Our Halloween range needs a motorized scurrying spider: a battery toy that rolls on hidden wheels, wags its eight legs and lights two of its eyes. Shops want it on the shelf as a low-price seasonal item, and we would build 100,000 a year.

1. It looks like a black spider, with a round head, a tall abdomen, four red eyes, two fangs and eight jointed legs. From standing height no wheel may show.
2. With its legs moving it stays within 180 mm wide, 150 mm long and 85 mm high.
3. It weighs no more than 200 g with batteries.
4. A hand clap starts a run of a few seconds, after which it waits for the next clap. A switch cuts the power fully.
5. On smooth indoor floors it travels at 0.25 m/s or more on fresh batteries.
6. The tips of the front legs sweep at least 12 mm.
7. It runs on replaceable household batteries, 3 V in all, draws no more than 1.4 W in a run, and gives three hours of running per set.
8. The battery door opens only with a tool, and its screw stays with the door.
9. People will grab it. Held legs or held wheels must not stall the motor.
10. A front leg takes 10 N at its tip, upward, downward or rearward. A fang stays on under a straight outward pull of 50 N.
11. It must be cheap to make. We mould plastics and assemble by hand with screwdrivers and glue. Moulds with side actions strain our tool budget, so use them only where nothing else works.

# The design

**What the brief turns into**

- Speed: 0.25 m/s on a 28 mm wheel is 0.25 / (π × 0.028) = 2.8 turns a second, or 170 rpm.
- Energy: 1.4 W at 3 V is 0.47 A, so three hours take 1.4 Ah.
- Traction: 186 g weighs 1.8 N. With all of it on the tyres and a friction of 1, the axle can pass 1.8 × 14 = 25 mN m before they slip.
- Abuse: 10 N on a front claw, 50 N on a fang, and hands that hold legs or wheels.

**Design decisions**

1. **Energy low in the belly: two AA cells.** AAA cells are lighter but hold about 1.2 Ah at best, short of the 1.4 Ah. Two AA cells lie side by side under the head and the front of the abdomen, in a bay 31 mm wide and 57 mm long.

2. **A motor above the wheels, lying crosswise.** A lengthwise motor would need a right-angle stage. Crosswise, all shafts are parallel and plain spur gears do. The 130-size can has its axis 43 mm above the floor, where the abdomen is tall. The shell's crown is at 73 mm.

3. **Three gear stages.** At 9,600 rpm the motor needs at most 9,600 / 170 = 56:1. Two stages of 7:1 with 10-tooth pinions need a 70-tooth wheel; at module 0.5 its pitch radius is 17.5 mm, and the axle is only 14 mm above the floor. Stages of 9:34, 10:36 and 10:36 give 49:1, 196 rpm and 0.29 m/s. Acetal teeth always run against nylon.

4. **A clutch between grip and motor.** The motor bears 1 mN m through a run, which is 1 × 49 × 0.7 = 34 mN m at the axle, above the 25 mN m that the tyres can pass. Stalled, it would give 2.4 × 49 × 0.7 = 82 mN m. Three springy acetal arms, 0.9 mm thick, lie in the notched rim of the second gear and click round at about 45 mN m. So a wall makes the tyres slip, and a hand makes the clutch slip.

5. **Four legs in one comb.** Eight separate legs need eight pivots and eight links. One moulded comb per side needs one post, one screw and one fork over a crank pin on the wheel. The crank throws 1.8 mm at an arm of 12.5 mm, so the comb swings 8.3° each way. Its pivot is near the rear, 58 mm from the front claw, which sweeps 2 × 58 × 0.144 = 16.7 mm. A pivot 30 mm from the claw would give 8.6 mm. Inertia asks little: 6 g at about 35 mm, at 196 rpm, takes under 0.5 mN m. The square axle ends keep the two cranks opposite.

6. **Legs that bend before they break.** At mid-swing the clutch lets 45 / 1.8 = 25 N reach the crank pin, and 25 × 12.5 / 58 = 5.4 N the front claw. Near the ends of the swing the crank presses harder, and the leg must yield. Polypropylene suits that. A load on the claw twists the thigh, so the thigh is cored only by small pockets with webs between them, while shin and claw have an open channel below.

7. **A slim roller far forward.** I estimate the centre of mass 30 mm ahead of the axle. A roller 67 mm ahead leaves (67 − 30) / 67 = 55% of the weight on the tyres; at 50 mm it would be 40%. The roller sits in a fork on the battery door, and a rib between the cells stiffens the door above it.

8. **A face without side actions.** The eyes sit on flat, sunken seats over square holes, which a two-plate mould can form. Each fang slides up into a notch that is open at the shell's rim. An anchor lies behind the wall, and the chassis shuts the notch, so the pull does not rest on glue.

9. **All electrics on the chassis.** The switch (2 A) breaks the positive lead; the motor takes 1.5 A as it starts. The control board carries the clap amplifier, a five-second timer, a MOSFET and a resettable fuse. Nine leads join these parts. Ahead of the gearbox, two fences shut board and leads off from the open sides. No lead goes to the shell, so it lifts off freely. Supply and microphone have plugs of their own sizes; motor and eyes share a type, and their sockets are wired alike.

10. **Skirts round wheels and roller.** The chassis floor beside the wheels is 7.5 mm up. Alone, it would hide them from eyes 1.6 m up only out to 1.6 × 8 / 7.5 = 1.7 m. So a skirt 8 mm out from the tyres reaches down to the gearbox's clearance of 2.5 mm. Round the roller, the chassis carries the two side walls and the door the front and rear ones, so that the roller's pin still goes in from the side.

**Making 100,000 a year**

- Shell, chassis, door and fangs: moulded ABS. The shell's wall is 1.8 mm, drafted along the pull. Only the door has a slide, for the roller pin's holes.
- Combs: moulded polypropylene, with a stepped parting that follows the legs.
- Gearbox halves, wheels, roller and most gears: moulded acetal. First and output gears: nylon. Pin gates lie in pockets or on a step, so that scars rub on nothing.
- Eyes: moulded translucent red polycarbonate, as brittle polystyrene could crack under the teeth of their washers. Tyres: moulded TPE.
- Axle and roller pin: cold-headed steel, nickel-plated.
- Contact plates: stamped, plated steel. Springs: coiled and plated. Boards: FR4, etched and populated.
- Bought: cells, motor, gear pins, switch, microphone, lamps, connectors, 15 tapping screws, the door screw's retaining washer and four toothed washers for the eyes.

**Assembly and service**

1. Push the contacts into the chassis; fit switch and microphone.
2. Push the pinion on the motor, press the output gear on the axle and stretch the tyres on the wheels. Load the gearbox case from one side with pins, motor, gears and axle. Grease, close the cover with two screws, and press on the wheels.
3. Screw gearbox and control board to the chassis. Glue the eye board into its slotted posts, solder the two battery leads to the contacts' tags and push in the plugs.
4. Drop the left comb on its post. Move the right one in under the motor's cup, then drop it. Screw both down.
5. Glue the eyes into the shell and push a toothed washer onto each stem from behind. Glue in the fangs, lower the shell, and drive four screws from below.
6. Pin the roller into the door. Put in the cells, hook in the door's two tabs and drive its screw.

Four screws open the spider for repair; one opens the battery bay.

**Check against the brief**

1. Looks: to be judged on a sample. Hidden wheels: met by sum out to 5 m. To eyes 1.6 m up, the skirts hide tyres and roller out to 1.6 × 8 / 2.5 = 5 m; a sample has to show whether the low strip that is left in view from farther off still looks like a wheel. If it does, the skirts must reach lower.
2. Size: met, at about 160 mm over the full sweep with play, 135 mm over the fangs, and 73 mm high.
3. Mass: 186 g by estimate; to be weighed.
4. Clap and run: five seconds by timer, and the switch cuts everything. Sensitivity to a clap is to be tested. That the motor's own noise cannot start the next run isn't shown; the circuit has to be worked out for it.
5. Speed: met by sum, 0.29 m/s on fresh cells. It falls as they fade.
6. Sweep: met by sum, with a thin margin. Play in fork, pivot and axle can cut 16.7 mm to about 13 mm.
7. Power: 0.45 A × 3 V = 1.35 W by sum, close to the limit. Three hours need 1.35 Ah. Both are to be tested on real cells.
8. Door: met. Its screw needs a screwdriver, and the 4.5 mm washer, whose 1.8 mm hole grips the 2.3 mm thread, cannot pass the door's 2.7 mm hole.
9. Held legs or wheels: met by sum on fresh cells. The clutch slips at 45 mN m, well below the 82 mN m of a stall. Weak cells narrow that margin; this and wear are to be tested. As the clutch slips, the motor gives 45 / (49 × 0.7) = 1.3 mN m, above the 1 mN m it bears through a run, so its heating under repeated grabs must be calculated.
10. Leg: I estimate up to 29 MPa at 10 N, close to polypropylene's yield of about 30 MPa, with the front claw giving some 15 mm. To be tested. So little in hand calls for a thicker leg, to be settled before release. Fang: 50 / (3 × 4.4) = 3.8 MPa in its key; the whole joint is to be tested.
11. Cost: not costed; pieces, moulds and labour are still to be priced. One mould has a side action; whether open snap slots for the roller pin could spare it is not yet known. Soldering and press fits go beyond screwdrivers and glue: the buyer must agree to them, or these joints must change.

**Weak spots**

- Legs this slim will not take the fang's 50 N across a claw. Whether a torn-off claw endangers a small child stays open: the buyer has yet to name the age group, which may demand thicker claws.
- The front claws pass 2.5 mm above the floor, and about 0.8 mm when the comb sags in its play. Gearbox and skirts also clear by only 2.5 mm. This is a toy for smooth floors, not carpet.

**Eyes that stay on**

Held by glue alone, an eye could come loose and choke a small child. So each eye's stem reaches through the shell's wall into a toothed steel washer. The washer is 10 mm wide and cannot follow the stem out through its square hole, which measures 7.8 mm from corner to corner. Before release, each eye must pass a toy's pull test.

design.py (build123d, millimetres) builds the pieces and their assembly, and ends with product, the parts list, where each made piece names the folder of its shop programs. Its other words: bodies: what moves as one, the first standing still; joins: how the copies of a body hold; joints: a tree, each at 0 in the pose drawn; holds_by: the pair that keeps a setting, or hand, or load; stops: copies that meet at the end of a range; couples: gears, screws, belts and cables; followers: pushed along until they touch; rolls: how it runs on the floor; springs: their two ends; cables: drawn only; order: each copy with the way it comes from, and how far; show: about six seconds of the product at work; along: threaded on before the wire is fixed; pushed: stays until it is moved on; yearly: how many are made in a year; spec: the ratings, loads, sizes and flows of such a product; turn: leaves its place by turning; drives: what moves each axis. Part 1 of 2:

FILE: design.py
"""Motorized scurrying spider. A clap starts it: it rolls on hidden wheels, wags its eight legs and lights two eyes.

It faces -y, and its own left is +x.
"""

import functools
import math

from build123d import *


# Mouldings and screws
WALL = 1.8
THIN_WALL = 1.5
RIB = 1.1
DRAFT = 0.6  # degrees
PLAY = 0.2  # between mouldings
END_PLAY = 0.3  # of what turns
LEAD_IN = 0.3
GLUE_GAP = 0.15
SCREW_D, SCREW_L, PILOT_D, CLEAR_D, BOSS_D = 2.3, 8, 1.8, 2.7, 4.8
SMALL_SCREW_D, SMALL_SCREW_L, SMALL_PILOT_D, SMALL_CLEAR_D = 2, 6, 1.6, 2.2  # for board and switch
SCREW_HEADS = {SCREW_D: (4.4, 1.9), SMALL_SCREW_D: (3.8, 1.66)}
KEEPER_D, KEEPER_HOLE_D, KEEPER_T = 4.5, 1.8, 0.5  # washer that keeps the door's screw in the door
PIN_D, PIN_SLIP_D, PIN_RUN_D = 2, 2.05, 2.1
PIN_PRESS_D = 1.98  # snug seats
GATE_POCKET_D, GATE_SINK, HUB_GATE_R, WEB_GATE_R = 1.8, 0.6, 1.6, 3  # pin gates of gears and roller lie in pockets, so that their scars rub on nothing

# Shell: two domes, each through rows of (half width, height); the second row is the rim
RIM_Z = 19
ABDOMEN_Y, ABDOMEN_STRETCH = 0, 1.15
ABDOMEN = [(44.2, 13), (44, RIM_Z), (43.5, 30), (41.5, 42), (36.5, 54), (28, 64.5), (15, 71.3), (0, 73)]
HEAD_Y, HEAD_STRETCH = -52, 1.11
HEAD = [(27.2, 13), (27, RIM_Z), (26.7, 27), (25.7, 35), (23, 42), (17.5, 48.3), (9, 51.8), (0, 52.5)]
NECK_BLEND = 5
ARCH = [(-44, RIM_Z, 6), (-36, 28.5, 12), (-22, 33, 40), (4, 32.5, 200), (24, 31.5, 5), (30, RIM_Z, 3)]  # raised side edge: y, z, radius
SHELL_SCREWS = [(20.3, -50, 27, 42.3), (18, 38.5, 31, 45.5)]  # x, y, foot of the boss, end of its hole

# Face
EYES = [(8.4, 37.8), (16.4, 44)]  # x, z of the lit and of the outer eye
EYE_D, EYE_RISE, EYE_EDGE = 9.2, 2.8, 0.6
EYE_SINK = 0.62  # a flat seat, which is sunk into the face and leaves the mould without a slide
EYE_STEM_D, EYE_STEM_L, EYE_BORE_D, EYE_HOLE = 5.2, 3.4, 3.1, 5.5
EYE_WASHER_D, EYE_WASHER_T, EYE_WASHER_Z, EYE_WASHER_GRIP = 10, 0.4, -2.6, 0.04  # toothed, on the stem behind the wall, so that an eye does not rest on glue
FANG_X, FANG_Z = 9.1, 21.5
FANG_W, FANG_UP, FANG_DOWN, FANG_TIP_R = 7.6, 4.2, 10.8, 1.1
FANG_FLATTEN, FANG_STAND, FANG_SEAT_R = 0.85, 0.6, 26
FANG_KEY_W, FANG_KEY_H = 3, 4.4
FANG_ANCHOR_W, FANG_ANCHOR_H, FANG_ANCHOR_T = 7, 7, 1.8  # behind the wall, so that a fang cannot be pulled off

# Chassis
BELLY_Z, BELLY_EDGE_R = 17, 1.6
WAIST_X, WAIST_START_Y, WAIST_END_Y, WAIST_R = 17.8, -40, 10, 2.5  # clear of the legs' sweep
LEDGE = 4  # round the pan's front corners, to carry the loads of the legs into the waist
LIP_H, LIP_T, LIP_FRONT_Y, LIP_REAR_Y = 2, 1.2, -57, 32
TOWER_D, WELL_D, TOWER_FLOOR = 7.6, 5.1, 1.6
MIC_Y, MIC_D, MIC_H, MIC_PIN_L, MIC_POCKET_H, SOUND_HOLE_D, SOUND_HOLE_R = -72.5, 7.6, 3.5, 1.2, 4.5, 1.3, 1.6
MIC_SQUEEZE, MIC_PITCH = 0.3, 2  # of its rubber boot, and of its pins
SWITCH_Y, SWITCH_Z, SWITCH_HOLES, SWITCH_TRAVEL = 41.5, 24.5, 19, 3  # panel slide switch
SWITCH_BODY, SWITCH_PLATE, SWITCH_PINS, KNOB_W, KNOB_L = (13, 6.8, 5.5), (23, 7, 0.5), (4, 3.5), 3, 10
FENCE_T, FENCE_GAP, BULKHEAD_X = 1.1, 5, 25.2  # walls that shut board and leads off from the open sides, and their gap to the dome

# Battery bay for two IEC LR6 (AA) cells
CELL_D, CELL_L, CELL_NUB = 14.3, 50.3, (5.1, 1.2)
CELL_X, CELL_Z = 7.9, 26.1
BAY_W, BAY_FRONT_Y, BAY_REAR_Y, BAY_TOP_Z, BAY_R = 31, -59, -2, 33.6, 2.5
CONTACT_T, CONTACT_W, CONTACT_DROP, DIMPLE_D, DIMPLE_H = 0.4, 9.8, 4.8, 1.6, 1
BARB_H, BARB_L, TAG_W, TAG_L, TAG_HOLE_D = 0.35, 1.6, 2.8, 6, 1.2
GROOVE_LIP, TAG_SLOT_T, DIVIDER_T = 1.3, 1, 1.3
SPRING_D, SPRING_WIRE, SPRING_FREE = 4.6, 0.45, 8
DOOR_SCREW_Y, DOOR_EAR_D, DOOR_BOSS_Z, DOOR_GAP = -64, 6.4, 27, 0.5
DOOR_TAB_X, DOOR_TAB_W, DOOR_TAB_T, DOOR_TAB_REACH = 7, 6, 1.3, 1.8

# Wheels, cranks and roller
AXLE_Y, AXLE_L, AXLE_D, AXLE_COLLAR = 19, 38.6, 3, (4.5, 0.8)  # the collar stops the output gear
AXLE_RUN_D, GEAR_PRESS_D, HUB_PRESS_D = 3.1, 2.98, 2.96  # bearings, output gear on its knurl, wheels
AXLE_SQUARE, SQUARE_FROM = 2.3, 16.5  # square ends drive the wheels and keep the cranks opposite
WHEEL_D, WHEEL_W, TRACK = 28, 5, 36
TYRE_T, TYRE_STRETCH, RIDGE_H, RIDGE_W = 2, 0.3, 0.6, 1.4
HUB_D, HUB_X = 6.2, 14.5
CRANK_R, CRANK_D, CRANK_END_X, CRANK_ROOT_R, CRANK_CORE_D = 1.8, 4, 25.2, 0.6, 1.4
CRANK_TURN = 35
PAN_X, PAN_FRONT_Y, PAN_REAR_Y, PAN_Z, PAN_R = 28.5, 1, 32.6, 7.5, 3.5  # pan under gearbox and cranks
ROLLER_Y, ROLLER_D, ROLLER_W = -48, 14, 4  # slim, and under the head, so that the tyres carry over half the weight
ROLLER_PIN_L, CHEEK_T, CHEEK_W, CHEEK_R = 9, 2, 14, 3
ROLLER_PIN_HEAD = (3.5, 0.8)
SKIRT_Z, SKIRT_T, SKIRT_X, SKIRT_FRONT_Y, SKIRT_REAR_Y = 2.5, 1.4, 28.7, 0.8, 35.5  # hides the wheels, 8 out from the tyres
ROLLER_SKIRT_X, ROLLER_SKIRT_L = 15.75, 21.2  # its sides hang from the chassis, its front and rear from the door

# Gearbox, 49:1: (pinion teeth, wheel teeth, profile shift, lean of the line of centres toward the rear), from the axle up
MODULE, PRESSURE_ANGLE, CENTRE_PLAY, TOOTH_THINNING = 0.5, 20, 0.05, 0.04
DEDENDUM, TIP_LAND = 1.4, 0.14  # tips clear the roots by 0.25, and are shortened where they would be narrower than this
STAGES = [(10, 36, 0.3, -28), (10, 36, 0.3, 35), (9, 34, 0.35, -25)]
SPLIT_X, BOX_DEPTH, BOX_WALL, GEAR_ROOM = -1.5, 13, 1.4, 0.7
GEAR_FACES, GEAR_HUB_D = [(9.1, 11.9), (5.2, 8.5), (2.2, 4.7)], 4.2  # wheels' faces from the split
PINION_FROM, SHAFT_FLAT = 1.9, 0.5  # the pinion fills the flat of the motor's shaft
PINION_STEP = 0.3  # three of its teeth are set back, short of the mesh, so that the gate's scar clears the motor's nose
GEAR_PIN_L, GEAR_PIN_FROM = 18, -3.4
BOX_SCREWS = [(8.5, 9.6), (-14.6, 20)]  # y, z from the axle
TUBE_D, SPIGOT_D, SPIGOT_L, PAD_D, PAD_T = 5, 3.8, 1.2, 6.4, 3
BOX_OPENING = (11.8, 10.7)  # in the pan, before and behind the axle
WIRE_CLIP_Z, WIRE_CLIP_L, WIRE_CLIP_H, WIRE_CLIP_GAP = 38.5, 6, 3, 1
FOOT_X, FOOT_T, FOOT_L, FOOT_RIM, GUSSET_L, GUSSET_H = 3.2, 2, 8, 3.2, 14, 5
FEET = [(-3.5, 42), (34, 26)]  # y, z of their seats
MOTOR_D, MOTOR_FLATS, MOTOR_L, MOTOR_NOSE, MOTOR_TAIL, MOTOR_SHAFT_L = 20.1, 15.1, 25, (6.15, 1.6), (10, 2), 9.4  # size 130
MOTOR_TAG_Y, MOTOR_TAG_L = 7.2, 3
MOTOR_PLAY, COLLAR_PLAY = 0.1, 0.06  # at its end, and in the collar that centres its nose
MOTOR_GRIP, MOTOR_RIB_Y, MOTOR_RIB_L = 0.04, 4, 3  # six crush ribs squeeze its tail
MOTOR_RPM, MOTOR_TORQUE, STALL_TORQUE, EFFICIENCY = 9600, 0.001, 0.0024, 0.7  # at light load; N m, borne through a run; N m, at the 1.5 A that the cells give

# Slip clutch in the second gear: three springy arms of the pinion, whose noses lie in notches of the wheel's rim.
CLUTCH_WEB, CLUTCH_HUB_D, CLUTCH_SPOKE_W = 1, 6.8, 2
CLUTCH_ARMS, CLUTCH_ARM_R, CLUTCH_ARM_T, CLUTCH_ARM_TURN = 3, 5.5, 0.9, 90  # degrees from spoke to nose
NOTCHES, NOTCH_R, CREST_R, NOSE_R = 12, 6.85, 6.3, 0.6
NOTCH_RAMPS = (40, 13)  # degrees: the steep ramp drives and pulls on the arm, the shallow one pushes on it
SLIP_TORQUE = 0.045  # N m at the axle

# Legs, from the comb's pivot: the centre line (root, thigh, knee, shin, ankle, claw, tip) and three radii for each segment.
# The front claw stands 2.5 over the floor, and 0.8 when the comb sags in its widest play.
PIVOT_X = 36
ROOT_Z = 23
LEGS = [
    ([(-7, -51, ROOT_Z), (2.5, -54.5, 21.7), (11.5, -55, 22), (20, -53, 21.7), (27.7, -49.6, 16), (32.5, -47.3, 10.2), (35.7, -45.7, 3.9)], [(3, 3.3, 3.5), (3.7, 4.6, 3.4), (3.3, 2.9, 1.4)]),
    ([(-5.2, -38, ROOT_Z), (1, -40.3, 24.5), (7, -42.5, 25), (11, -43, 23), (14, -43.5, 19), (16.3, -43.8, 14), (17.7, -44, 9)], [(2.8, 3.4, 3.2), (3.2, 3.4, 2.8), (2.8, 2.5, 1.4)]),
    ([(-3.7, -27, ROOT_Z), (4, -30.3, 25.8), (11.5, -34, 26.5), (15.5, -35, 24), (18.5, -36, 19.5), (20.7, -36.5, 14), (22, -37, 8)], [(2.8, 3.4, 3.2), (3.2, 3.4, 2.8), (2.8, 2.5, 1.4)]),
    ([(-2, -15, ROOT_Z), (2.3, -16.7, 24.5), (6.7, -19.3, 26.6), (13.5, -23, 27), (19, -26.5, 22), (22, -28.5, 15), (23.5, -29.5, 7.5)], [(2.8, 3.1, 3.3), (3.4, 4, 3), (3, 2.6, 1.4)]),
]
KNUCKLE_W, KNEE_DEPTH = 0.7, 0.5
ANKLE_DEPTH = 0.2  # shallow, so that the steep claw strips out of the mould
LEG_WALL, LEG_CORED_TO = 1.7, 2.6  # legs are cored from below until they are this slim
# A load on the claw twists the thigh, so it is cored by pockets with webs between them, and root and knee are solid.
POCKET_D, POCKET_PITCH, ROOT_SOLID, KNEE_SOLID = 2, 4, 6, 2.5  # the last two along the leg, from the spine's middle and each way from the knee
SPINE_T, SPINE_R, COMB_HALF_H, COMB_HUB_D, COMB_HUB_TOP_D, COMB_HUB_H = 4.4, 1.2, 3.5, 11.2, 8.6, 9
WEB_L, WEB_W, WEB_T = 26, 8.5, 1.8  # gusset between drive arm and spine
POST_D, POST_FOOT_D, POST_ROOT_R, FLANGE_D = 5, 7.4, 0.5, 7
BRACE_R, BRACE_W, BRACE_H, BRACE_T = 4.2, 17, 8, 1.3  # a rib from the pan round the underside of each post
FORK_ARM, FORK_GAP, FORK_DEPTH, JAW_R, ARM_T = 12.5, 4.4, 8, 1.8, 3.4
PRONG_W, PRONG_T, PRONG_Z = 5.5, 2.8, 10.5

# Boards
BOARD_T = 1.6
BOARD_W, BOARD_L, BOARD_Y, BOARD_Z, BOARD_SCREW_X = 29, 42, -28.5, 40.2, 10.5
# Two-pole JST connectors: pitch, the socket's body, its offset from the pins, hole, top of the plug
SERIES = {"PH": (2, (5.9, 4.5, 6), 0.55, 0.75, 8), "XH": (2.5, (7.4, 5.75, 7), 0.525, 1, 9.8), "ZH": (1.5, (4.5, 3.5, 4.5), 0.45, 0.73, 5.6)}
# Supply, motor, microphone, eyes: x, y, turn, series. Only motor and eyes have like plugs, and their sockets are wired alike.
SOCKETS = {"J1": (5, 16, 180, "XH"), "J2": (-5, 16, 180, "PH"), "J3": (-3.6, 0.5, 0, "ZH"), "J4": (3.2, 0.5, 0, "PH")}
EYE_BOARD_W, EYE_BOARD_H, EYE_BOARD_Y, EYE_BOARD_Z = 22, 13, -68, 29
LED_X, LED_Z, LED_PITCH, LED_HOLE_D = 7.4, 36.8, 2.54, 0.9  # T-1 lamps
EYE_WIRE_X, EYE_WIRE_Z, WIRE_HOLE_D = 1.85, 31.5, 0.7
STAND_LAP, STAND_TOP_Z = 1.1, 35  # slotted posts that hold the eye board
WIRE_D, WIRE_BEND_R = 1.1, 4.2  # 26 AWG

AXLE_Z = WHEEL_D / 2
DOOR_TOP_Z = BELLY_Z + WALL
ROOF_Z = BAY_TOP_Z + THIN_WALL
BAY_Y, BAY_L = (BAY_FRONT_Y + BAY_REAR_Y) / 2, BAY_REAR_Y - BAY_FRONT_Y
SPRING_L = BAY_L - CELL_L - 2 * CONTACT_T - DIMPLE_H
COMB_FOOT_Z = ROOT_Z - COMB_HALF_H
POST_TOP_Z = COMB_FOOT_Z + COMB_HUB_H + END_PLAY
FANG_REACH = WALL + PLAY + FANG_ANCHOR_T
WHEEL_FACE_X = (TRACK + WHEEL_W) / 2
CLUTCH_Z = GEAR_FACES[1][0] + CLUTCH_WEB + PLAY
PINION_L = MOTOR_SHAFT_L - PINION_FROM
SWING, COMB_TURN = (math.degrees(math.asin(CRANK_R * math.sin(math.radians(turn)) / FORK_ARM)) for turn in (90, CRANK_TURN))
RATIO = math.prod(wheel / pinion for pinion, wheel, _, _ in STAGES)
SHAFTS = [(0, 0)]  # y, z from the axle: axle, second gear, first gear, motor
for pinion, wheel, _, lean in STAGES:
    centres = MODULE * (pinion + wheel) / 2 + CENTRE_PLAY
    SHAFTS.append((SHAFTS[-1][0] + centres * math.sin(math.radians(lean)), SHAFTS[-1][1] + centres * math.cos(math.radians(lean))))
SIDES = (1, -1)
ON_BASE = (Align.CENTER, Align.CENTER, Align.MIN)


# Shared features

def level(z):
    return Plane.XY.offset(z)


def slope(height, angle=DRAFT):
    return abs(height) * math.tan(math.radians(angle))


def peg(d, z0, z1, draft=DRAFT):
    """A round boss or core pin, d across at z0, that narrows toward z1 (widens, if the draft is negative)."""
    return turned([(0, z0), (d / 2, z0), (d / 2 - slope(z1 - z0, draft), z1), (0, z1)])


def bore(d, z0, z1, draft=0.0):
    """A hole from its mouth at z0, with a lead-in, to z1, where it is d across."""
    way, mouth = math.copysign(1, z1 - z0), d / 2 + slope(z1 - z0, draft)
    return turned([(0, z0), (mouth + LEAD_IN, z0), (mouth, z0 + way * LEAD_IN), (d / 2, z1), (0, z1)])


def pilot(z0, z1, d=PILOT_D):
    """The cored hole for a tapping screw."""
    return bore(d - slope(z1 - z0, 0.5), z0, z1, 0.5)


def gate_pocket(r, z, way=1):
    """The pocket for a pin gate in the face at z, so far from the axis; way: where the piece lies."""
    return Pos(r, 0) * peg(GATE_POCKET_D, z, z + way * GATE_SINK, 10)


def turned(profile):
    """A solid of revolution about z through the points (r, z)."""
    return Solid.revolve(Face(Wire.make_polygon([(r, 0, z) for r, z in profile])), 360, Axis.Z)


def slab(x0, x1, y0, y1, z0, z1, draft=DRAFT):
    """A block with that outline at z0, which narrows toward z1."""
    less = slope(z1 - z0, draft)
    outline = lambda z, s: Wire.make_polygon([(min(x0, x1) + s, min(y0, y1) + s, z), (max(x0, x1) - s, min(y0, y1) + s, z), (max(x0, x1) - s, max(y0, y1) - s, z), (min(x0, x1) + s, max(y0, y1) - s, z)])
    return Solid.make_loft([outline(z0, 0), outline(z1, less)], ruled=True)


# Shell, eyes and fangs

def dome(rows, stretch, y, wall):
    """A dome through the rows, stretched lengthwise; with a wall, the room inside it."""
    line = Edge.make_spline([Vector(*row) for row in rows], [Vector(-0.03, 1).normalized(), Vector(-1, 0)])
    points = [line @ (k / 12) + (line % (k / 12)).rotate(Axis.Z, 90) * wall for k in range(13)]
    with BuildPart() as part:
        with BuildSketch(Plane.YZ if y == ABDOMEN_Y else Plane.YZ.rotated((0, 0, 180))):
            with BuildLine():
                Spline(*points, tangents=[line % 0, line % 1])
                Polyline(points[-1], (0, points[0].Y), points[0])
            make_face()
        revolve(axis=Axis.Z)
        half = rows[1][0]
        scale(by=(1, (half * stretch - wall) / (half - wall), 1), about=(0, 0, 0))
    return Pos(0, y) * part.part


@functools.cache
def head(wall=0.0):
    return dome(HEAD, HEAD_STRETCH, HEAD_Y, wall)


@functools.cache
def body(wall=0.0):
    with BuildPart() as part:
        add(dome(ABDOMEN, ABDOMEN_STRETCH, ABDOMEN_Y, wall))
        add(head(wall))
        fillet([e for e in part.edges(Select.NEW) if e.bounding_box().size.Z > RIM_Z], NECK_BLEND + wall)
    return part.part


@functools.cache
def on_face(x, z):
    """The plane that touches the face at x, z: its z points out and its y up."""
    point, normal = min(head().find_intersection_points(Axis((x, 2 * HEAD_Y, z), (0, 1, 0))), key=lambda hit: hit[0].Y)
    return Plane(point, x_dir=Vector(0, 0, 1).cross(normal), z_dir=normal)


def eye_seats():
    return [on_face(side * x, z).offset(-EYE_SINK).location for x, z in EYES for side in SIDES]


def fang_seats():
    return [on_face(side * FANG_X, FANG_Z).location for side in SIDES]


def fang_notch(out):
    """The notch in the rim for a fang's key, from its seat; out: how far it reaches outside the face."""
    half, top = FANG_KEY_W / 2 + GLUE_GAP, FANG_KEY_H / 2 + GLUE_GAP
    return Rot(-90, 0, 0) * slab(-half, half, -out, 2 * WALL, top, -2 * top, -DRAFT)


def under_rim(reach=100):
    """All that lies below the shell's lower edge."""
    with BuildPart() as part:
        with BuildSketch(Plane.YZ) as side:
            Polygon((-1.5 * reach, -RIM_Z), (reach, -RIM_Z), (reach, RIM_Z), *[p[:2] for p in ARCH[::-1]], (-1.5 * reach, RIM_Z), align=None)
            for y, z, radius in ARCH:
                fillet(side.vertices().sort_by_distance((y, z, 0))[0], radius)
        extrude(amount=reach, both=True)
    return part.part


def shell_fittings():
    """Screw bosses, grown into the wall."""
    with BuildPart() as part:
        for x, y, foot, _ in SHELL_SCREWS:
            with Locations((x, y), (-x, y)):
                add(peg(BOSS_D, foot, HEAD[-1][1] + WALL, -DRAFT))
        add(body(WALL / 2), mode=Mode.INTERSECT)
    return part.part


@functools.cache
def make_shell():
    with BuildPart() as part:
        add(body())
        with Locations(*eye_seats()):
            Cylinder(EYE_D, EYE_RISE, align=ON_BASE, mode=Mode.SUBTRACT)
        add(body(WALL), mode=Mode.SUBTRACT)
        add(under_rim(), mode=Mode.SUBTRACT)
        with Locations(*eye_seats()):
            add(slab(-EYE_HOLE / 2, EYE_HOLE / 2, -EYE_HOLE / 2, EYE_HOLE / 2, -2 * WALL, 1, 0), mode=Mode.SUBTRACT)  # square, so that the mould needs no slide
        with Locations(*fang_seats()):
            add(fang_notch(1), mode=Mode.SUBTRACT)
        add(shell_fittings())
        for x, y, foot, hole_end in SHELL_SCREWS:
            with Locations((x, y), (-x, y)):
                add(pilot(foot, hole_end), mode=Mode.SUBTRACT)
    return part.part


def make_eye():
    stem, hollow = EYE_STEM_D / 2, EYE_BORE_D / 2
    with BuildPart() as part:
        with BuildSketch(Plane.XZ):
            with BuildLine():
                TangentArc((0, EYE_RISE), (EYE_D / 2, EYE_EDGE), tangent=(1, 0))
                Polyline((EYE_D / 2, EYE_EDGE), (EYE_D / 2, 0), (stem, 0), (stem, LEAD_IN - EYE_STEM_L), (stem - LEAD_IN / 2, -EYE_STEM_L), (hollow, -EYE_STEM_L), (hollow - 0.05, 0), (0, EYE_RISE - WALL), (0, EYE_RISE))
            make_face()
        revolve(axis=Axis.Z)
    return part.part


def face_drum(radius, lean):
    """The head's curve behind a fang, as a drum about y whose radius grows by the lean away from y = 0."""
    more = slope(2 * FANG_DOWN, lean)
    return Pos(0, 0, -FANG_SEAT_R) * Rot(90, 0, 0) * Rot(0, 0, -90) * turned([(0, -2 * FANG_DOWN), (radius + more, -2 * FANG_DOWN), (radius, 0), (radius + more, 2 * FANG_DOWN), (0, 2 * FANG_DOWN)])


def fang_block(width, z0, z1, top):
    """A block from the key's underside to top, drafted both ways from y = 0."""
    return Rot(-90, 0, 0) * (slab(-width / 2, width / 2, -z0, -z1, 0, top) + slab(-width / 2, width / 2, -z0, -z1, 0, -FANG_KEY_H / 2))


def make_fang():
    """Its key slides up into a notch of the rim, with the anchor behind the wall; the chassis shuts the notch."""
    tip = (FANG_TIP_R * math.cos(math.radians(28)), FANG_TIP_R * (1 - math.sin(math.radians(28))) - FANG_DOWN)
    with BuildPart() as part:
        with BuildSketch(level(0)):
            with BuildLine():
                EllipticalCenterArc((0, 0), FANG_W / 2, FANG_UP, start_angle=0, arc_size=90)
                flank = TangentArc((FANG_W / 2, 0), tip, tangent=(0, -1))
                TangentArc((0, -FANG_DOWN), flank @ 1, tangent=(1, 0))
                Line((0, -FANG_DOWN), (0, FANG_UP))
            make_face()
        revolve(axis=Axis.Y)
        scale(by=(1, 1, FANG_FLATTEN), about=(0, 0, 0))
        add(Pos(0, 0, FANG_STAND) * part.part, mode=Mode.REPLACE)
        add(face_drum(FANG_SEAT_R + 0.03, DRAFT), mode=Mode.SUBTRACT)
        add(fang_block(FANG_KEY_W, FANG_STAND, -FANG_REACH + LEAD_IN, FANG_KEY_H / 2))  # key
        add(fang_block(FANG_ANCHOR_W, -WALL, -FANG_REACH, FANG_ANCHOR_H - FANG_KEY_H / 2) & face_drum(FANG_SEAT_R - WALL - PLAY, -DRAFT))  # anchor
    return part.part


# Leg combs

SPINE_WAY = Vector(*LEGS[0][0][0][:2]).normalized()
SPINE_OUT = SPINE_WAY.rotate(Axis.Z, 90)


def leg_line(points):
    return Edge.make_spline([Vector(p) for p in points], [SPINE_OUT, (Vector(points[-1]) - Vector(points[-2])).normalized()])


def leg_joints(points):
    """Where root, knee, ankle and tip lie along the leg, from 0 to 1."""
    line = leg_line(points)
    return [0, line.param_at_point(points[2]), line.param_at_point(points[4]), 1]


def swell(radii, s):
    """A segment's radius at s, from 0 to 1, between those of its start, middle and end."""
    return radii[0] * (1 - s) * (1 - 2 * s) + 4 * radii[1] * s * (1 - s) + radii[2] * s * (2 * s - 1)


def leg(points, radii):
    """Thigh, shin and claw, with a groove at each knuckle and a blunt tip."""
    line, joints = leg_line(points), leg_joints(points)
    gap = KNUCKLE_W / line.length
    across = lambda t: Plane(line @ t, x_dir=(line % t).cross((line % t).cross(Vector(0, 0, 1))), z_dir=line % t)
    ring = lambda t, r: Face(Wire.make_circle(r, across(t)))
    with BuildPart() as part:
        last = None
        for k, segment in enumerate(radii):
            start, end = joints[k] + gap * (k > 0), joints[k + 1] - gap * (k < 2)
            rings = [ring(start + (end - start) * n / 6, swell(segment, n / 6)) for n in range(7)]
            if last:
                loft([last, ring(joints[k], min(radii[k - 1][2], segment[0]) - (KNEE_DEPTH if k == 1 else ANKLE_DEPTH)), rings[0]], ruled=True)
            loft(rings)
            last = rings[-1]
        add(Solid.make_sphere(radii[2][2], across(1), angle1=0))
    return part.part


def leg_groove(points, radii):
    """The channel that cores shin and claw out from below, so that their wall is even."""
    line, joints = leg_line(points), leg_joints(points)

    def radius(t):
        k = sum(t > joint for joint in joints[1:3])
        return swell(radii[k], (t - joints[k]) / (joints[k + 1] - joints[k]))

    start = joints[1] + KNEE_SOLID / line.length
    end = max(n / 100 for n in range(100) if radius(n / 100) > LEG_CORED_TO)
    stations = [start + (end - start) * n / 11 for n in range(12)]
    sections = []
    for t in stations:
        way = line % t
        flat = Vector(way.X, way.Y).normalized()
        half = sum(radius(min(max(t + step, 0), 1)) for step in (-0.05, 0, 0.05)) / 3 - LEG_WALL
        roof, depth = half / flat.dot(way), (line @ t).Z + COMB_HALF_H
        tilt = {stations[0]: -0.02, stations[-1]: 0.02}.get(t, 0)
        plane = Plane(line @ t, x_dir=Vector(0, 0, 1).cross(flat), z_dir=flat + Vector(0, 0, tilt))
        foot = half + slope(depth, 2)
        arch = Edge.make_spline([Vector(half, 0), Vector(0.72 * half, 0.7 * roof), Vector(0, roof), Vector(-0.72 * half, 0.7 * roof), Vector(-half, 0)], [Vector(half - foot, depth).normalized(), Vector(half - foot, -depth).normalized()])
        sections.append(plane * Wire([arch, *Wire.make_polygon([(-half, 0), (-foot, -depth), (foot, -depth), (half, 0)], close=False).edges()]))
    return Solid.make_loft(sections)


def thigh_pockets(points, radii):
    """A row of round pockets from below, each up to the leg's centre line."""
    line = leg_line(points)
    run = leg_joints(points)[1] * line.length - KNEE_SOLID - POCKET_D / 2 - ROOT_SOLID
    gaps = round(run / POCKET_PITCH)
    spots = [line @ ((ROOT_SOLID + run * k / max(gaps, 1)) / line.length) for k in range(gaps + 1)]
    return [Pos(p.X, p.Y) * peg(POCKET_D, p.Z, p.Z - 2 * COMB_HALF_H, -2) for p in spots]


def leg_cores():
    """All that the mould's core takes out of the four legs."""
    return [core for points, radii in LEGS for core in (*thigh_pockets(points, radii), leg_groove(points, radii))]


def fork_slot():
    """The room for the crank pin, between two round jaws that leave it the same play at every swing."""
    top, centre = PRONG_Z + FORK_DEPTH, FORK_GAP / 2 + JAW_R
    jaw = [(0, PRONG_Z), (JAW_R - 0.4, PRONG_Z), (JAW_R - slope(AXLE_Z - PRONG_Z - 0.8), PRONG_Z + 0.8), (JAW_R + slope(top - AXLE_Z), top), (0, top)]
    with BuildPart() as part:
        add(slab(-PRONG_T, PRONG_T, -centre, centre, PRONG_Z, top, 0))
        with Locations((0, centre), (0, -centre)):
            add(turned(jaw), mode=Mode.SUBTRACT)
    return part.part


def post_cone(more):
    """The tapered post of a comb with its rounded root, as a solid; with more, the bore that turns on it."""
    foot, top, z = POST_FOOT_D / 2 + more, POST_D / 2 + more, COMB_FOOT_Z
    with BuildPart() as part:
        with BuildSketch(Plane.XZ):
            with BuildLine():
                flank = Line((top, POST_TOP_Z - END_PLAY), (foot, z + POST_ROOT_R))
                root = TangentArc(flank @ 1, (foot + POST_ROOT_R, z), tangent=flank % 1)
                Polyline(root @ 1, (0, z), (0, POST_TOP_Z - END_PLAY), flank @ 0)
            make_face()
        revolve(axis=Axis.Z)
    return part.part


def post_bore():
    return post_cone(PLAY / 2)


@functools.cache
def comb_blank():
    """The left comb before its legs are cored: hub, spine, fork and four legs."""
    spine_l = Vector(*LEGS[0][0][0][:2]).length + SPINE_T / 2
    with BuildPart() as part:
        for way in SIDES:
            with BuildSketch(level(ROOT_Z)):
                with Locations(SPINE_WAY * spine_l / 2):
                    SlotOverall(spine_l + SPINE_T, SPINE_T, rotation=math.degrees(math.atan2(SPINE_WAY.Y, SPINE_WAY.X)))
            extrude(amount=way * COMB_HALF_H, taper=1)
        fillet([e for e in part.edges() if abs(e.center().Z - ROOT_Z) > COMB_HALF_H - PLAY], SPINE_R)
        add(peg(COMB_HUB_D, ROOT_Z, COMB_FOOT_Z, 1))
        add(Solid.make_cone(COMB_HUB_D / 2, COMB_HUB_TOP_D / 2, COMB_HUB_H - COMB_HALF_H, level(ROOT_Z)))
        with BuildSketch(level(ROOT_Z)):  # drive arm
            Polygon((-FORK_ARM, PRONG_W + 1), (-FORK_ARM, -PRONG_W - 1), (0, -COMB_HUB_TOP_D / 2), (0, COMB_HUB_TOP_D / 2), align=None)
        extrude(amount=-ARM_T, taper=1)
        with BuildSketch(level(ROOT_Z)):  # gusset
            Polygon((-WEB_W, -PRONG_W + 1), SPINE_WAY * WEB_L - SPINE_OUT * SPINE_T / 4, SPINE_WAY * PRONG_W, align=None)
        extrude(amount=-WEB_T, taper=1)
        with BuildSketch(level(ROOT_Z)):  # fork
            with Locations((-FORK_ARM, 0)):
                SlotOverall(FORK_GAP + 2 * PRONG_W, PRONG_T, rotation=90)
        extrude(amount=PRONG_Z - ROOT_Z, taper=DRAFT)
        with Locations((-FORK_ARM, 0)):
            add(fork_slot(), mode=Mode.SUBTRACT)
        add(post_bore(), mode=Mode.SUBTRACT)
        for points, radii in LEGS:
            add(leg(points, radii))
    return part.part


@functools.cache
def make_left_comb():
    with BuildPart() as part:
        add(comb_blank())
        add(leg_cores(), mode=Mode.SUBTRACT)
    return part.part


def make_right_comb():
    with BuildPart() as part:
        add(make_left_comb())
        mirror(about=Plane.YZ, mode=Mode.REPLACE)
    return part.part


# Chassis, battery door and contacts

def rim(rows, stretch, y, z, inset):
    """A dome's outline at the rim, set in by so much."""
    return Pos(0, y, z) * Face(Wire(Edge.make_ellipse(rows[1][0] - inset, rows[1][0] * stretch - inset)))


def lip(rows, stretch, y, y0, y1):
    """The lip that leads the shell's rim into place, between y0 and y1."""
    with BuildPart() as part:
        loft([rim(rows, stretch, y, RIM_Z, WALL + PLAY), rim(rows, stretch, y, RIM_Z + LIP_H, WALL + PLAY + LEAD_IN)])
        loft([rim(rows, stretch, y, RIM_Z, WALL + PLAY + LEAD_IN + LIP_T), rim(rows, stretch, y, RIM_Z + LIP_H, WALL + PLAY + LIP_T + 0.2)], mode=Mode.SUBTRACT)
        add(slab(-2 * PIVOT_X, 2 * PIVOT_X, y0, y1, RIM_Z, RIM_Z + LIP_H, 3), mode=Mode.INTERSECT)
    return part.part


def bay(wall):
    """The room for the cells, open below; with a wall, its outside."""
    with BuildPart() as part:
        add(slab(-BAY_W / 2 - wall, BAY_W / 2 + wall, BAY_FRONT_Y - wall, BAY_REAR_Y + wall, BAY_TOP_Z + wall, RIM_Z if wall else BELLY_Z, -DRAFT))
        fillet(part.edges().filter_by(Axis.Y).group_by(Axis.Z)[-1], BAY_R + wall)
    return part.part


def pan(wall):
    """The pan under gearbox and cranks; with a wall, the room in it."""
    with BuildPart() as part:
        add(slab(wall - PAN_X, PAN_X - wall, PAN_FRONT_Y + wall, PAN_REAR_Y - wall, RIM_Z, PAN_Z + wall, 2))
        fillet([e for e in part.edges() if e.center().Z < RIM_Z - 1], PAN_R - wall)
    return part.part


def brace():
    """The rib under the left comb's post: out from the pan's wall, round the post and back."""
    def loop(inset, lean):
        radius, half, x = BRACE_R - inset, BRACE_W / 2 - inset, PAN_X - THIN_WALL - PIVOT_X
        touch = Vector(radius, 0).rotate(Axis.Z, math.degrees(math.atan2(half, x) - math.acos(radius / math.hypot(x, half))))
        with BuildPart() as part:
            with BuildSketch(level(RIM_Z - PLAY)):
                with BuildLine():
                    Polyline(touch, (x, half), (x, -half), (touch.X, -touch.Y))
                    ThreePointArc((touch.X, -touch.Y), (radius, 0), touch)
                make_face()
            extrude(amount=BRACE_H, dir=(0, 0, -1), taper=lean)
        return part.part

    return Pos(PIVOT_X, AXLE_Y) * (loop(0, DRAFT) - loop(BRACE_T, -DRAFT)) - pan(THIN_WALL / 2)


def fence():
    """The left wall of the room for board and leads: on the bay's side wall, then outward on the pan's front wall."""
    x, y, top = (BAY_W + THIN_WALL) / 2, PAN_FRONT_Y + THIN_WALL / 2, ABDOMEN[-1][1] - FENCE_GAP
    with BuildPart() as part:
        add(slab(x - FENCE_T / 2, x + FENCE_T / 2, WAIST_START_Y - FENCE_GAP, y, top, RIM_Z, -0.5))
        add(slab(x - FENCE_T / 2, BULKHEAD_X, y - FENCE_T / 2, y + FENCE_T / 2, top, RIM_Z, -0.5))
        add(dome(ABDOMEN, ABDOMEN_STRETCH, ABDOMEN_Y, WALL + FENCE_GAP), mode=Mode.INTERSECT)
    return part.part


def wheel_skirt():
    """The skirt round pan and wheels, from within the belly plate down to just over the floor."""
    top = BELLY_Z + 1
    outside = slab(-SKIRT_X, SKIRT_X, SKIRT_FRONT_Y, SKIRT_REAR_Y, top, SKIRT_Z)
    return outside - slab(SKIRT_T - SKIRT_X, SKIRT_X - SKIRT_T, SKIRT_FRONT_Y + SKIRT_T, SKIRT_REAR_Y - SKIRT_T, top, SKIRT_Z, -DRAFT)


def roller_skirt(side):
    """The skirt on one side of the roller, beside the battery door."""
    return slab(side * ROLLER_SKIRT_X, side * (ROLLER_SKIRT_X + SKIRT_T), ROLLER_Y - ROLLER_SKIRT_L / 2, ROLLER_Y + ROLLER_SKIRT_L / 2, BELLY_Z + 1, SKIRT_Z)


def wheel_slot(side):
    middle, half_w, half_l = side * TRACK / 2, WHEEL_W / 2 + 0.7, WHEEL_D / 2 + 0.9
    return slab(middle - half_w, middle + half_w, AXLE_Y - half_l + 0.7, AXLE_Y + half_l, PAN_Z, RIM_Z, -DRAFT)


def door_ear(more, z0, z1):
    with BuildPart() as part:
        with BuildSketch(level(z0)):
            with Locations((0, DOOR_SCREW_Y)):
                Circle(DOOR_EAR_D / 2 + more)
                Rectangle(DOOR_EAR_D + 2 * more, BAY_FRONT_Y - DOOR_SCREW_Y + (more < 1), align=(Align.CENTER, Align.MIN))
        extrude(amount=z1 - z0, taper=DRAFT)
    return part.part


def tab_window(side, more=0.0):
    """The window in the bay's rear wall for one of the door's tabs."""
    half = DOOR_TAB_W / 2 + PLAY + more
    return slab(side * DOOR_TAB_X - half, side * DOOR_TAB_X + half, BAY_REAR_Y - 1, BAY_REAR_Y + THIN_WALL + PLAY, RIM_Z + DOOR_TAB_T + 2 * END_PLAY + more, BELLY_Z, -DRAFT)


@functools.cache
def make_chassis():
    with BuildPart() as part:
        # Belly plate, narrow where the legs come out
        with BuildSketch(level(BELLY_Z)) as plan:
            add(rim(ABDOMEN, ABDOMEN_STRETCH, ABDOMEN_Y, 0, 0))
            with Locations((0, WAIST_END_Y)):
                Rectangle(4 * PIVOT_X, 4 * PIVOT_X, align=(Align.CENTER, Align.MAX), mode=Mode.SUBTRACT)
            add(rim(HEAD, HEAD_STRETCH, HEAD_Y, 0, 0))
            with Locations((0, (WAIST_START_Y + WAIST_END_Y) / 2)):
                Rectangle(4 * PIVOT_X, WAIST_END_Y - WAIST_START_Y, mode=Mode.SUBTRACT)
                Rectangle(2 * WAIST_X, WAIST_END_Y - WAIST_START_Y)
            ledge = [(PAN_X + LEDGE / 2, PAN_FRONT_Y - LEDGE), (PIVOT_X, WAIST_END_Y)]
            Polygon(*ledge, *[(-x, y) for x, y in ledge[::-1]], align=None)
            fillet([v for v in plan.vertices() if abs(v.X) > WAIST_X - 1 and HEAD_Y + 1 < v.Y < WAIST_END_Y + 1], WAIST_R)
        extrude(amount=RIM_Z - BELLY_Z)
        fillet(part.edges().group_by(Axis.Z)[0], BELLY_EDGE_R)
        half = FANG_ANCHOR_W / 2 + 2 * END_PLAY
        gaps = [seat * Rot(-90, 0, 0) * slab(-half, half, 0, 2 * FANG_REACH, FANG_KEY_H, -FANG_KEY_H, 4) for seat in fang_seats()]
        add(lip(HEAD, HEAD_STRETCH, HEAD_Y, 2 * HEAD_Y, LIP_FRONT_Y) - gaps)  # with gaps for the fangs' anchors
        add(lip(ABDOMEN, ABDOMEN_STRETCH, ABDOMEN_Y, LIP_REAR_Y, 2 * LIP_REAR_Y))

        # Pan, with openings for wheels and gearbox, and the combs' posts
        add(pan(0))
        add(wheel_skirt())
        for side in SIDES:
            add(roller_skirt(side))
        add(pan(THIN_WALL), mode=Mode.SUBTRACT)
        for side in SIDES:
            add(wheel_slot(side), mode=Mode.SUBTRACT)
        add(slab(SPLIT_X - BOX_WALL - PLAY, SPLIT_X + BOX_DEPTH + BOX_WALL + PLAY, AXLE_Y - BOX_OPENING[0], AXLE_Y + BOX_OPENING[1], PAN_Z, PAN_Z + PAN_R, -3), mode=Mode.SUBTRACT)
        add([brace(), brace().mirror(Plane.YZ)])
        with Locations((PIVOT_X, AXLE_Y), (-PIVOT_X, AXLE_Y)):
            add(Solid.make_cone(COMB_HUB_D / 2 - LEAD_IN, COMB_HUB_D / 2 - 2 * LEAD_IN, COMB_FOOT_Z - RIM_Z, level(RIM_Z)))
            add(post_cone(0))
            add(Solid.make_cone(POST_D / 2, POST_D / 2 - LEAD_IN, END_PLAY, level(POST_TOP_Z - END_PLAY)))
            add(pilot(POST_TOP_Z, RIM_Z), mode=Mode.SUBTRACT)

        # Battery bay, with the boss for the door's screw and the windows for its tabs
        add(bay(THIN_WALL))
        add([fence(), fence().mirror(Plane.YZ)])
        add(door_ear(THIN_WALL, RIM_Z, DOOR_TOP_Z + KEEPER_T + THIN_WALL))
        with Locations((0, DOOR_SCREW_Y)):
            add(peg(BOSS_D, DOOR_BOSS_Z, RIM_Z, -DRAFT))
            add(pilot(DOOR_TOP_Z + KEEPER_T, DOOR_BOSS_Z - RIB), mode=Mode.SUBTRACT)
        add(bay(0), mode=Mode.SUBTRACT)
        add(door_ear(PLAY, BELLY_Z, DOOR_TOP_Z + KEEPER_T), mode=Mode.SUBTRACT)
        groove = CONTACT_W / 2 + 0.02
        for end, way, pockets in ((BAY_FRONT_Y, 1, [(CELL_X, groove), (-CELL_X, groove)]), (BAY_REAR_Y, -1, [(0, CELL_X + groove)])):
            add(slab(-BAY_W / 2 - 0.6, BAY_W / 2 + 0.6, end - way * 0.6, end + way * (CONTACT_T + THIN_WALL), BAY_TOP_Z, DOOR_TOP_Z))
            for x, half in pockets:
                add(slab(x - half, x + half, end, end + way * CONTACT_T, BAY_TOP_Z, BELLY_Z, -DRAFT), mode=Mode.SUBTRACT)
                add(slab(x - half + GROOVE_LIP, x + half - GROOVE_LIP, end + way * CONTACT_T / 2, end + way * 2 * THIN_WALL, BAY_TOP_Z, BELLY_Z, -DRAFT), mode=Mode.SUBTRACT)
        add(slab(-DIVIDER_T / 2, DIVIDER_T / 2, BAY_FRONT_Y + 1, BAY_REAR_Y - 5, BAY_TOP_Z, CELL_Z + END_PLAY))  # parts the cells, and backs the door's rib
        for side in SIDES:
            add(slab(side * CELL_X - TAG_W / 2 - PLAY, side * CELL_X + TAG_W / 2 + PLAY, BAY_FRONT_Y, BAY_FRONT_Y + TAG_SLOT_T, BAY_TOP_Z, ROOF_Z, 0), mode=Mode.SUBTRACT)
            add(tab_window(side), mode=Mode.SUBTRACT)

        # Towers for the shell's screws
        for x, y, top, _ in SHELL_SCREWS:
            with Locations((x, y), (-x, y)):
                add(peg(TOWER_D, RIM_Z, top, 1))
                add(bore(WELL_D - slope(top - BELLY_Z, 1), BELLY_Z, top - TOWER_FLOOR, 1), mode=Mode.SUBTRACT)
                add(peg(CLEAR_D, top - TOWER_FLOOR, top, 0), mode=Mode.SUBTRACT)

        # Bosses for gearbox, board and switch
        bosses = [(FOOT_X, FEET[0][0], ROOF_Z, FEET[0][1], PILOT_D), (FOOT_X, FEET[1][0], RIM_Z, FEET[1][1], PILOT_D)]
        for side in SIDES:
            bosses += [(side * BOARD_SCREW_X, BOARD_Y, ROOF_Z, BOARD_Z, SMALL_PILOT_D), (side * SWITCH_HOLES / 2, SWITCH_Y, RIM_Z, SWITCH_Z, SMALL_PILOT_D)]
        for x, y, foot, top, hole in bosses:
            with Locations((x, y)):
                add(peg(BOSS_D - PLAY, top, foot, -DRAFT))
                add(pilot(top, foot - 0.4 - 0.3 * (foot == RIM_Z), hole), mode=Mode.SUBTRACT)
        for side in SIDES:
            y = BOARD_Y + side * (BOARD_L - LIP_T) / 2
            add(slab(-BOARD_SCREW_X, BOARD_SCREW_X, y - THIN_WALL / 2, y + THIN_WALL / 2, BOARD_Z, ROOF_Z, -DRAFT))  # rests under the board's ends
        half = (KNOB_W + SWITCH_TRAVEL) / 2 + END_PLAY
        add(slab(-half, half, SWITCH_Y - KNOB_W / 2 - END_PLAY, SWITCH_Y + KNOB_W / 2 + END_PLAY, RIM_Z, BELLY_Z, -15), mode=Mode.SUBTRACT)

        # Two slotted posts for the eye board
        edge, front, back = EYE_BOARD_W / 2, EYE_BOARD_Y - GLUE_GAP, EYE_BOARD_Y + BOARD_T + GLUE_GAP
        for side in SIDES:
            add(slab(side * (edge - STAND_LAP), side * (edge + THIN_WALL), front - LIP_T, back + LIP_T, STAND_TOP_Z, RIM_Z, -DRAFT))
        add(slab(-edge - GLUE_GAP, edge + GLUE_GAP, front, back, EYE_BOARD_Z, STAND_TOP_Z, -DRAFT), mode=Mode.SUBTRACT)
        add(slab(-edge - GLUE_GAP, edge + GLUE_GAP, front, back, STAND_TOP_Z - 1, STAND_TOP_Z, -20), mode=Mode.SUBTRACT)  # lead-in

        # Microphone pocket over three sound holes
        with Locations((0, MIC_Y)):
            add(peg(MIC_D + 2 * LIP_T, RIM_Z, RIM_Z + MIC_POCKET_H))
            add(bore(MIC_D - MIC_SQUEEZE, RIM_Z + MIC_POCKET_H, RIM_Z, 0.5), mode=Mode.SUBTRACT)
            with PolarLocations(SOUND_HOLE_R, 3, 90):
                add(peg(SOUND_HOLE_D, RIM_Z, BELLY_Z, -2), mode=Mode.SUBTRACT)
    return part.part


def make_door():
    edge, inside = BAY_W / 2 - 0.05, ROLLER_PIN_L / 2 - CHEEK_T
    with BuildPart() as part:
        add(slab(-edge, edge, BAY_FRONT_Y + 0.05, BAY_REAR_Y - DOOR_GAP, DOOR_TOP_Z, BELLY_Z, 3))
        add(door_ear(0, DOOR_TOP_Z, BELLY_Z))
        with Locations((0, DOOR_SCREW_Y)):
            add(peg(CLEAR_D, DOOR_TOP_Z, BELLY_Z, 0), mode=Mode.SUBTRACT)
        add(slab(-DIVIDER_T / 2, DIVIDER_T / 2, BAY_FRONT_Y + 4, BAY_REAR_Y - 4, DOOR_TOP_Z, CELL_Z))  # carries the roller's load
        top = RIM_Z + PLAY / 2 + DOOR_TAB_T
        for side in SIDES:
            x0, x1 = side * DOOR_TAB_X - DOOR_TAB_W / 2, side * DOOR_TAB_X + DOOR_TAB_W / 2
            add(slab(x0, x1, BAY_REAR_Y - WALL, BAY_REAR_Y - DOOR_GAP, DOOR_TOP_Z, top, 0))
            add(slab(x0, x1, BAY_REAR_Y - WALL, BAY_REAR_Y + THIN_WALL + PLAY + DOOR_TAB_REACH, top - DOOR_TAB_T, top, 0))
            # Cheek of the roller's fork
            with BuildSketch(Plane.YZ.offset(side * inside)):
                with BuildLine():
                    Polyline((ROLLER_Y - CHEEK_R, ROLLER_D / 2), (ROLLER_Y - CHEEK_W / 2, BELLY_Z), (ROLLER_Y + CHEEK_W / 2, BELLY_Z), (ROLLER_Y + CHEEK_R, ROLLER_D / 2))
                    ThreePointArc((ROLLER_Y + CHEEK_R, ROLLER_D / 2), (ROLLER_Y, ROLLER_D / 2 - CHEEK_R), (ROLLER_Y - CHEEK_R, ROLLER_D / 2))
                make_face()
            extrude(amount=CHEEK_T, dir=(side, 0, 0))
        add(slab(-inside - slope(BELLY_Z), inside + slope(BELLY_Z), ROLLER_Y - CHEEK_W, ROLLER_Y + CHEEK_W, 0, BELLY_Z), mode=Mode.SUBTRACT)
        for side in SIDES:
            add(slab(side * (ROLLER_PIN_L / 2 - slope(BELLY_Z)), side * BAY_W, ROLLER_Y - CHEEK_W, ROLLER_Y + CHEEK_W, 0, BELLY_Z), mode=Mode.SUBTRACT)
        for way in SIDES:  # skirts before and behind the roller
            y = ROLLER_Y + way * ROLLER_SKIRT_L / 2
            add(slab(END_PLAY - edge, edge - END_PLAY, y, y - way * SKIRT_T, BELLY_Z + 1, SKIRT_Z))
        with Locations(Plane((0, ROLLER_Y, ROLLER_D / 2), x_dir=(0, 1, 0), z_dir=(-1, 0, 0)).location):
            add(roller_pin_core(), mode=Mode.SUBTRACT)
    return part.part


def roller_pin_core():
    return bore(PIN_PRESS_D, ROLLER_PIN_L / 2 - 0.05, -ROLLER_PIN_L / 2 - 0.5)


def contact_outline(half, tag):
    """A contact plate in the flat, about the cells' axis: a barb on each edge, and perhaps a solder tag."""
    top = BAY_TOP_Z - CELL_Z
    side = [(half, -CONTACT_DROP), (half, -BARB_L), (half + BARB_H, -BARB_L), (half, BARB_L), (half, top - 2 * LEAD_IN), (half - 2 * LEAD_IN, top)]
    side += [(TAG_W / 2, top), (TAG_W / 2, top + TAG_L - 2 * LEAD_IN), (TAG_W / 2 - 2 * LEAD_IN, top + TAG_L)] * tag
    return side + [(-x, y) for x, y in side[::-1]]


TAG_HOLE_Y = BAY_TOP_Z - CELL_Z + TAG_L - 1.6


def contact_plate(half, dimples, tag):
    with BuildPart() as part:
        with BuildSketch():
            Polygon(*contact_outline(half, tag), align=None)
            if tag:
                with Locations((0, TAG_HOLE_Y)):
                    Circle(TAG_HOLE_D / 2, mode=Mode.SUBTRACT)
        extrude(amount=CONTACT_T)
        with Locations(*[(x, 0) for x in dimples]):
            add(Solid.make_cone(DIMPLE_D / 2 + DIMPLE_H, DIMPLE_D / 2, DIMPLE_H, level(CONTACT_T)))
            add(Solid.make_cone(DIMPLE_D / 2 + DIMPLE_H, DIMPLE_D / 2, DIMPLE_H), mode=Mode.SUBTRACT)
    return part.part


def make_terminal_plate():
    return contact_plate(CONTACT_W / 2, [0], True)


def make_link_plate():
    return contact_plate(CELL_X + CONTACT_W / 2, [CELL_X, -CELL_X], False)


def make_contact_spring():
    with BuildPart() as part:
        with BuildSketch():
            Circle(SPRING_D / 2)
            Circle(SPRING_D / 2 - SPRING_WIRE, mode=Mode.SUBTRACT)
        extrude(amount=SPRING_L)
    return part.part


# Gearbox. Its pieces have z along the shafts, from the split between case and cover; x points to the rear and y up.

def half_tooth(teeth, shift, r):
    """Half the angle that a tooth fills at the radius r."""
    alpha, involute = math.radians(PRESSURE_ANGLE), lambda angle: math.tan(angle) - angle
    base = MODULE * teeth / 2 * math.cos(alpha)
    return (math.pi / 2 + 2 * shift * math.tan(alpha) - TOOTH_THINNING / MODULE) / teeth + involute(alpha) - involute(math.acos(min(base / r, 1)))


def tip_radius(teeth, shift):
    tip = MODULE * (teeth / 2 + 1 + shift)
    while 2 * tip * half_tooth(teeth, shift, tip) < TIP_LAND:
        tip -= 0.005
    return tip

def gear_outline(teeth, shift):
    """Involute teeth, the first on +x."""
    root, tip = MODULE * (teeth / 2 - DEDENDUM + shift), tip_radius(teeth, shift)
    half_at = lambda r: half_tooth(teeth, shift, r)
    at = lambda r, angle: Vector(r * math.cos(angle), r * math.sin(angle))
    radii = [root + (tip - root) * k / 6 for k in range(7)]
    edges, pitch = [], 2 * math.pi / teeth
    for middle in (k * pitch for k in range(teeth)):
        rising, falling = ([at(r, middle + side * half_at(r)) for r in radii] for side in (-1, 1))
        edges += [Edge.make_spline(rising), Edge.make_three_point_arc(rising[-1], at(tip, middle), falling[-1]), Edge.make_spline(falling[::-1]),
                  Edge.make_three_point_arc(falling[0], at(root, middle + pitch / 2), at(root, middle + pitch - half_at(root)))]
    return Face(Wire(edges))


def gear_turns():
    """How far each shaft is turned so that its teeth mesh, from the axle up."""
    turns = [CRANK_TURN]
    for pinion, wheel, _, lean in STAGES:
        toward = 90 - lean
        turns.append(toward + 180 - 180 / pinion + (toward - turns[-1]) * wheel / pinion)
    return turns


def gear_ends(stage):
    """Where the gear with that stage's wheel begins and ends along its shaft."""
    return [GEAR_FACES[0], (PLAY, CLUTCH_Z), (PLAY, GEAR_FACES[1][1])][stage]


def wheel_teeth(stage):
    (face, back), (_, teeth, shift, _) = GEAR_FACES[stage], STAGES[stage]
    return Solid.extrude(Pos(0, 0, face) * gear_outline(teeth, -shift), (0, 0, back - face))


def pinion_teeth(stage, z0, z1):
    teeth, _, shift, _ = STAGES[stage]
    return Solid.extrude(Pos(0, 0, z0) * gear_outline(teeth, shift), (0, 0, z1 - z0))


def polar(r, degrees):
    return Vector(r, 0).rotate(Axis.Z, degrees)


def notched_ring():
    """The inside of the clutch's rim. The first notch lies on +x, with its steep ramp toward +y."""
    middle, pitch = (NOTCH_R + CREST_R) / 2, 360 / NOTCHES
    steep, shallow = (math.degrees((NOTCH_R - CREST_R) / math.tan(math.radians(ramp)) / middle) for ramp in NOTCH_RAMPS)
    corners = [(CREST_R, -shallow), (NOTCH_R, 0), (CREST_R, steep), (CREST_R, pitch - shallow)]
    arc = lambda a, b, turn: Edge.make_three_point_arc(polar(a[0], a[1] + turn), polar((a[0] + b[0]) / 2, (a[1] + b[1]) / 2 + turn), polar(b[0], b[1] + turn))
    return Face(Wire([arc(a, b, k * pitch) for k in range(NOTCHES) for a, b in zip(corners, corners[1:])]))


def clutch_arms():
    """Hub, spokes and curved arms; each nose lies in a notch, against both ramps."""
    steep, shallow = NOTCH_RAMPS
    nose = Vector(NOTCH_R, 0) + polar(NOSE_R / math.cos(math.radians((steep + shallow) / 2)), 180 + (steep - shallow) / 2)
    outer, inner, tip = CLUTCH_ARM_R + CLUTCH_ARM_T / 2, CLUTCH_ARM_R - CLUTCH_ARM_T / 2, -math.degrees(1.5 * NOSE_R / CLUTCH_ARM_R)
    with BuildSketch() as arm:
        with BuildLine():
            heel = math.degrees(math.asin(CLUTCH_SPOKE_W / 2 / outer))
            armpit = math.degrees(math.asin(CLUTCH_SPOKE_W / 2 / inner))
            back = CenterArc((0, 0), outer, tip, CLUTCH_ARM_TURN + heel - tip)
            belly = CenterArc((0, 0), inner, tip, CLUTCH_ARM_TURN - armpit - tip)
            Line(back @ 0, belly @ 0)
            Polyline(back @ 1, polar(CLUTCH_SPOKE_W / 2, CLUTCH_ARM_TURN + 90), polar(CLUTCH_SPOKE_W / 2, CLUTCH_ARM_TURN - 90), belly @ 1)
        make_face()
        fillet(arm.vertices().sort_by_distance(polar(inner, CLUTCH_ARM_TURN - armpit))[0], NOSE_R)
        with Locations(nose):
            Circle(NOSE_R)
    with BuildSketch() as star:
        Circle(CLUTCH_HUB_D / 2)
        with PolarLocations(0, CLUTCH_ARMS):
            add(arm.sketch)
    return star.sketch


def make_output_gear():
    with BuildPart() as part:
        add(wheel_teeth(0))
        add(bore(GEAR_PRESS_D, *GEAR_FACES[0][::-1]), mode=Mode.SUBTRACT)
        add(gate_pocket(WEB_GATE_R, GEAR_FACES[0][0]), mode=Mode.SUBTRACT)
    return part.part


def make_second_gear():
    """The wheel is a cup, whose notched rim drives the clutch pinion."""
    (start, end), (face, back) = gear_ends(1), GEAR_FACES[1]
    with BuildPart() as part:
        add(wheel_teeth(1))
        extrude(Pos(0, 0, back) * notched_ring(), back - face - CLUTCH_WEB, dir=(0, 0, -1), mode=Mode.SUBTRACT)
        add(peg(GEAR_HUB_D, face, start))
        add(peg(GEAR_HUB_D, face, end))
        add(bore(PIN_RUN_D, start, end), mode=Mode.SUBTRACT)
        add(gate_pocket(HUB_GATE_R, start), mode=Mode.SUBTRACT)
    return part.part


def make_clutch_pinion():
    top, end = GEAR_FACES[1][1], BOX_DEPTH - PLAY
    with BuildPart() as part:
        extrude(Pos(0, 0, CLUTCH_Z) * clutch_arms(), top - CLUTCH_Z, dir=(0, 0, 1))
        add(pinion_teeth(0, top, end))
        add(bore(PIN_RUN_D, CLUTCH_Z, end), mode=Mode.SUBTRACT)
        add(gate_pocket(HUB_GATE_R, CLUTCH_Z), mode=Mode.SUBTRACT)
    return part.part


def make_first_gear():
    (start, end), (face, back) = gear_ends(2), GEAR_FACES[2]
    with BuildPart() as part:
        add(wheel_teeth(2))
        add(peg(GEAR_HUB_D, face, start))
        add(pinion_teeth(1, back, end))
        add(bore(PIN_RUN_D, start, end), mode=Mode.SUBTRACT)
        add(gate_pocket(HUB_GATE_R, start), mode=Mode.SUBTRACT)
    return part.part


def shaft_flat(z):
    """What the flat takes off the motor's shaft, from z on."""
    return slab(-PIN_D, SHAFT_FLAT - PIN_D / 2, -PIN_D, PIN_D, z, z + PINION_L, 0)


def pinion_step():
    """The room for the gate: a sector from tooth gap to tooth gap, opposite the flat that seats the pinion."""
    half = 1.5 * 360 / STAGES[2][0]
    return Solid.extrude(Face(Wire.make_polygon([Vector(), polar(4 * PIN_D, -half), polar(4 * PIN_D, half)])), (0, 0, PINION_STEP))


def make_motor_pinion():
    with BuildPart() as part:
        add(pinion_teeth(2, 0, PINION_L))
        add(bore(PIN_PRESS_D, 0, PINION_L) - shaft_flat(0), mode=Mode.SUBTRACT)
        add(pinion_step(), mode=Mode.SUBTRACT)
    return part.part


def box_circles():
    """The circles that the gearbox's outline wraps: round the output gear, the second gear, a screw, the motor and the first gear."""
    round_gear = lambda stage: (SHAFTS[stage], tip_radius(STAGES[stage][1], -STAGES[stage][2]) + GEAR_ROOM + BOX_WALL)
    return [round_gear(0), round_gear(1), (BOX_SCREWS[1], PAD_D / 2 + PLAY), (SHAFTS[3], MOTOR_D / 2 + 2 * PLAY + BOX_WALL + PLAY), round_gear(2)]


def box_outline(inset=0.0):
    circles = [(Vector(*centre), radius - inset) for centre, radius in box_circles()[::-1]]
    normals = []
    for (a, ra), (b, rb) in zip(circles, circles[1:] + circles[:1]):
        normals.append((b - a).normalized().rotate(Axis.Z, -math.degrees(math.acos((ra - rb) / (b - a).length))))
    edges = []
    for k, (centre, radius) in enumerate(circles):
        before, after, (onward, next_radius) = normals[k - 1], normals[k], circles[(k + 1) % len(circles)]
        edges += [Edge.make_tangent_arc(centre + before * radius, before.rotate(Axis.Z, 90), centre + after * radius), Edge.make_line(centre + after * radius, onward + after * next_radius)]
    return Face(Wire(edges))


def motor_outline(more):
    with BuildSketch() as sketch:
        Circle(MOTOR_D / 2 + more)
        Rectangle(2 * MOTOR_D, MOTOR_FLATS + 2 * more, mode=Mode.INTERSECT)
        fillet(sketch.vertices().filter_by(lambda v: abs(v.Y) > 1), 1.5 + more)
    return sketch.sketch
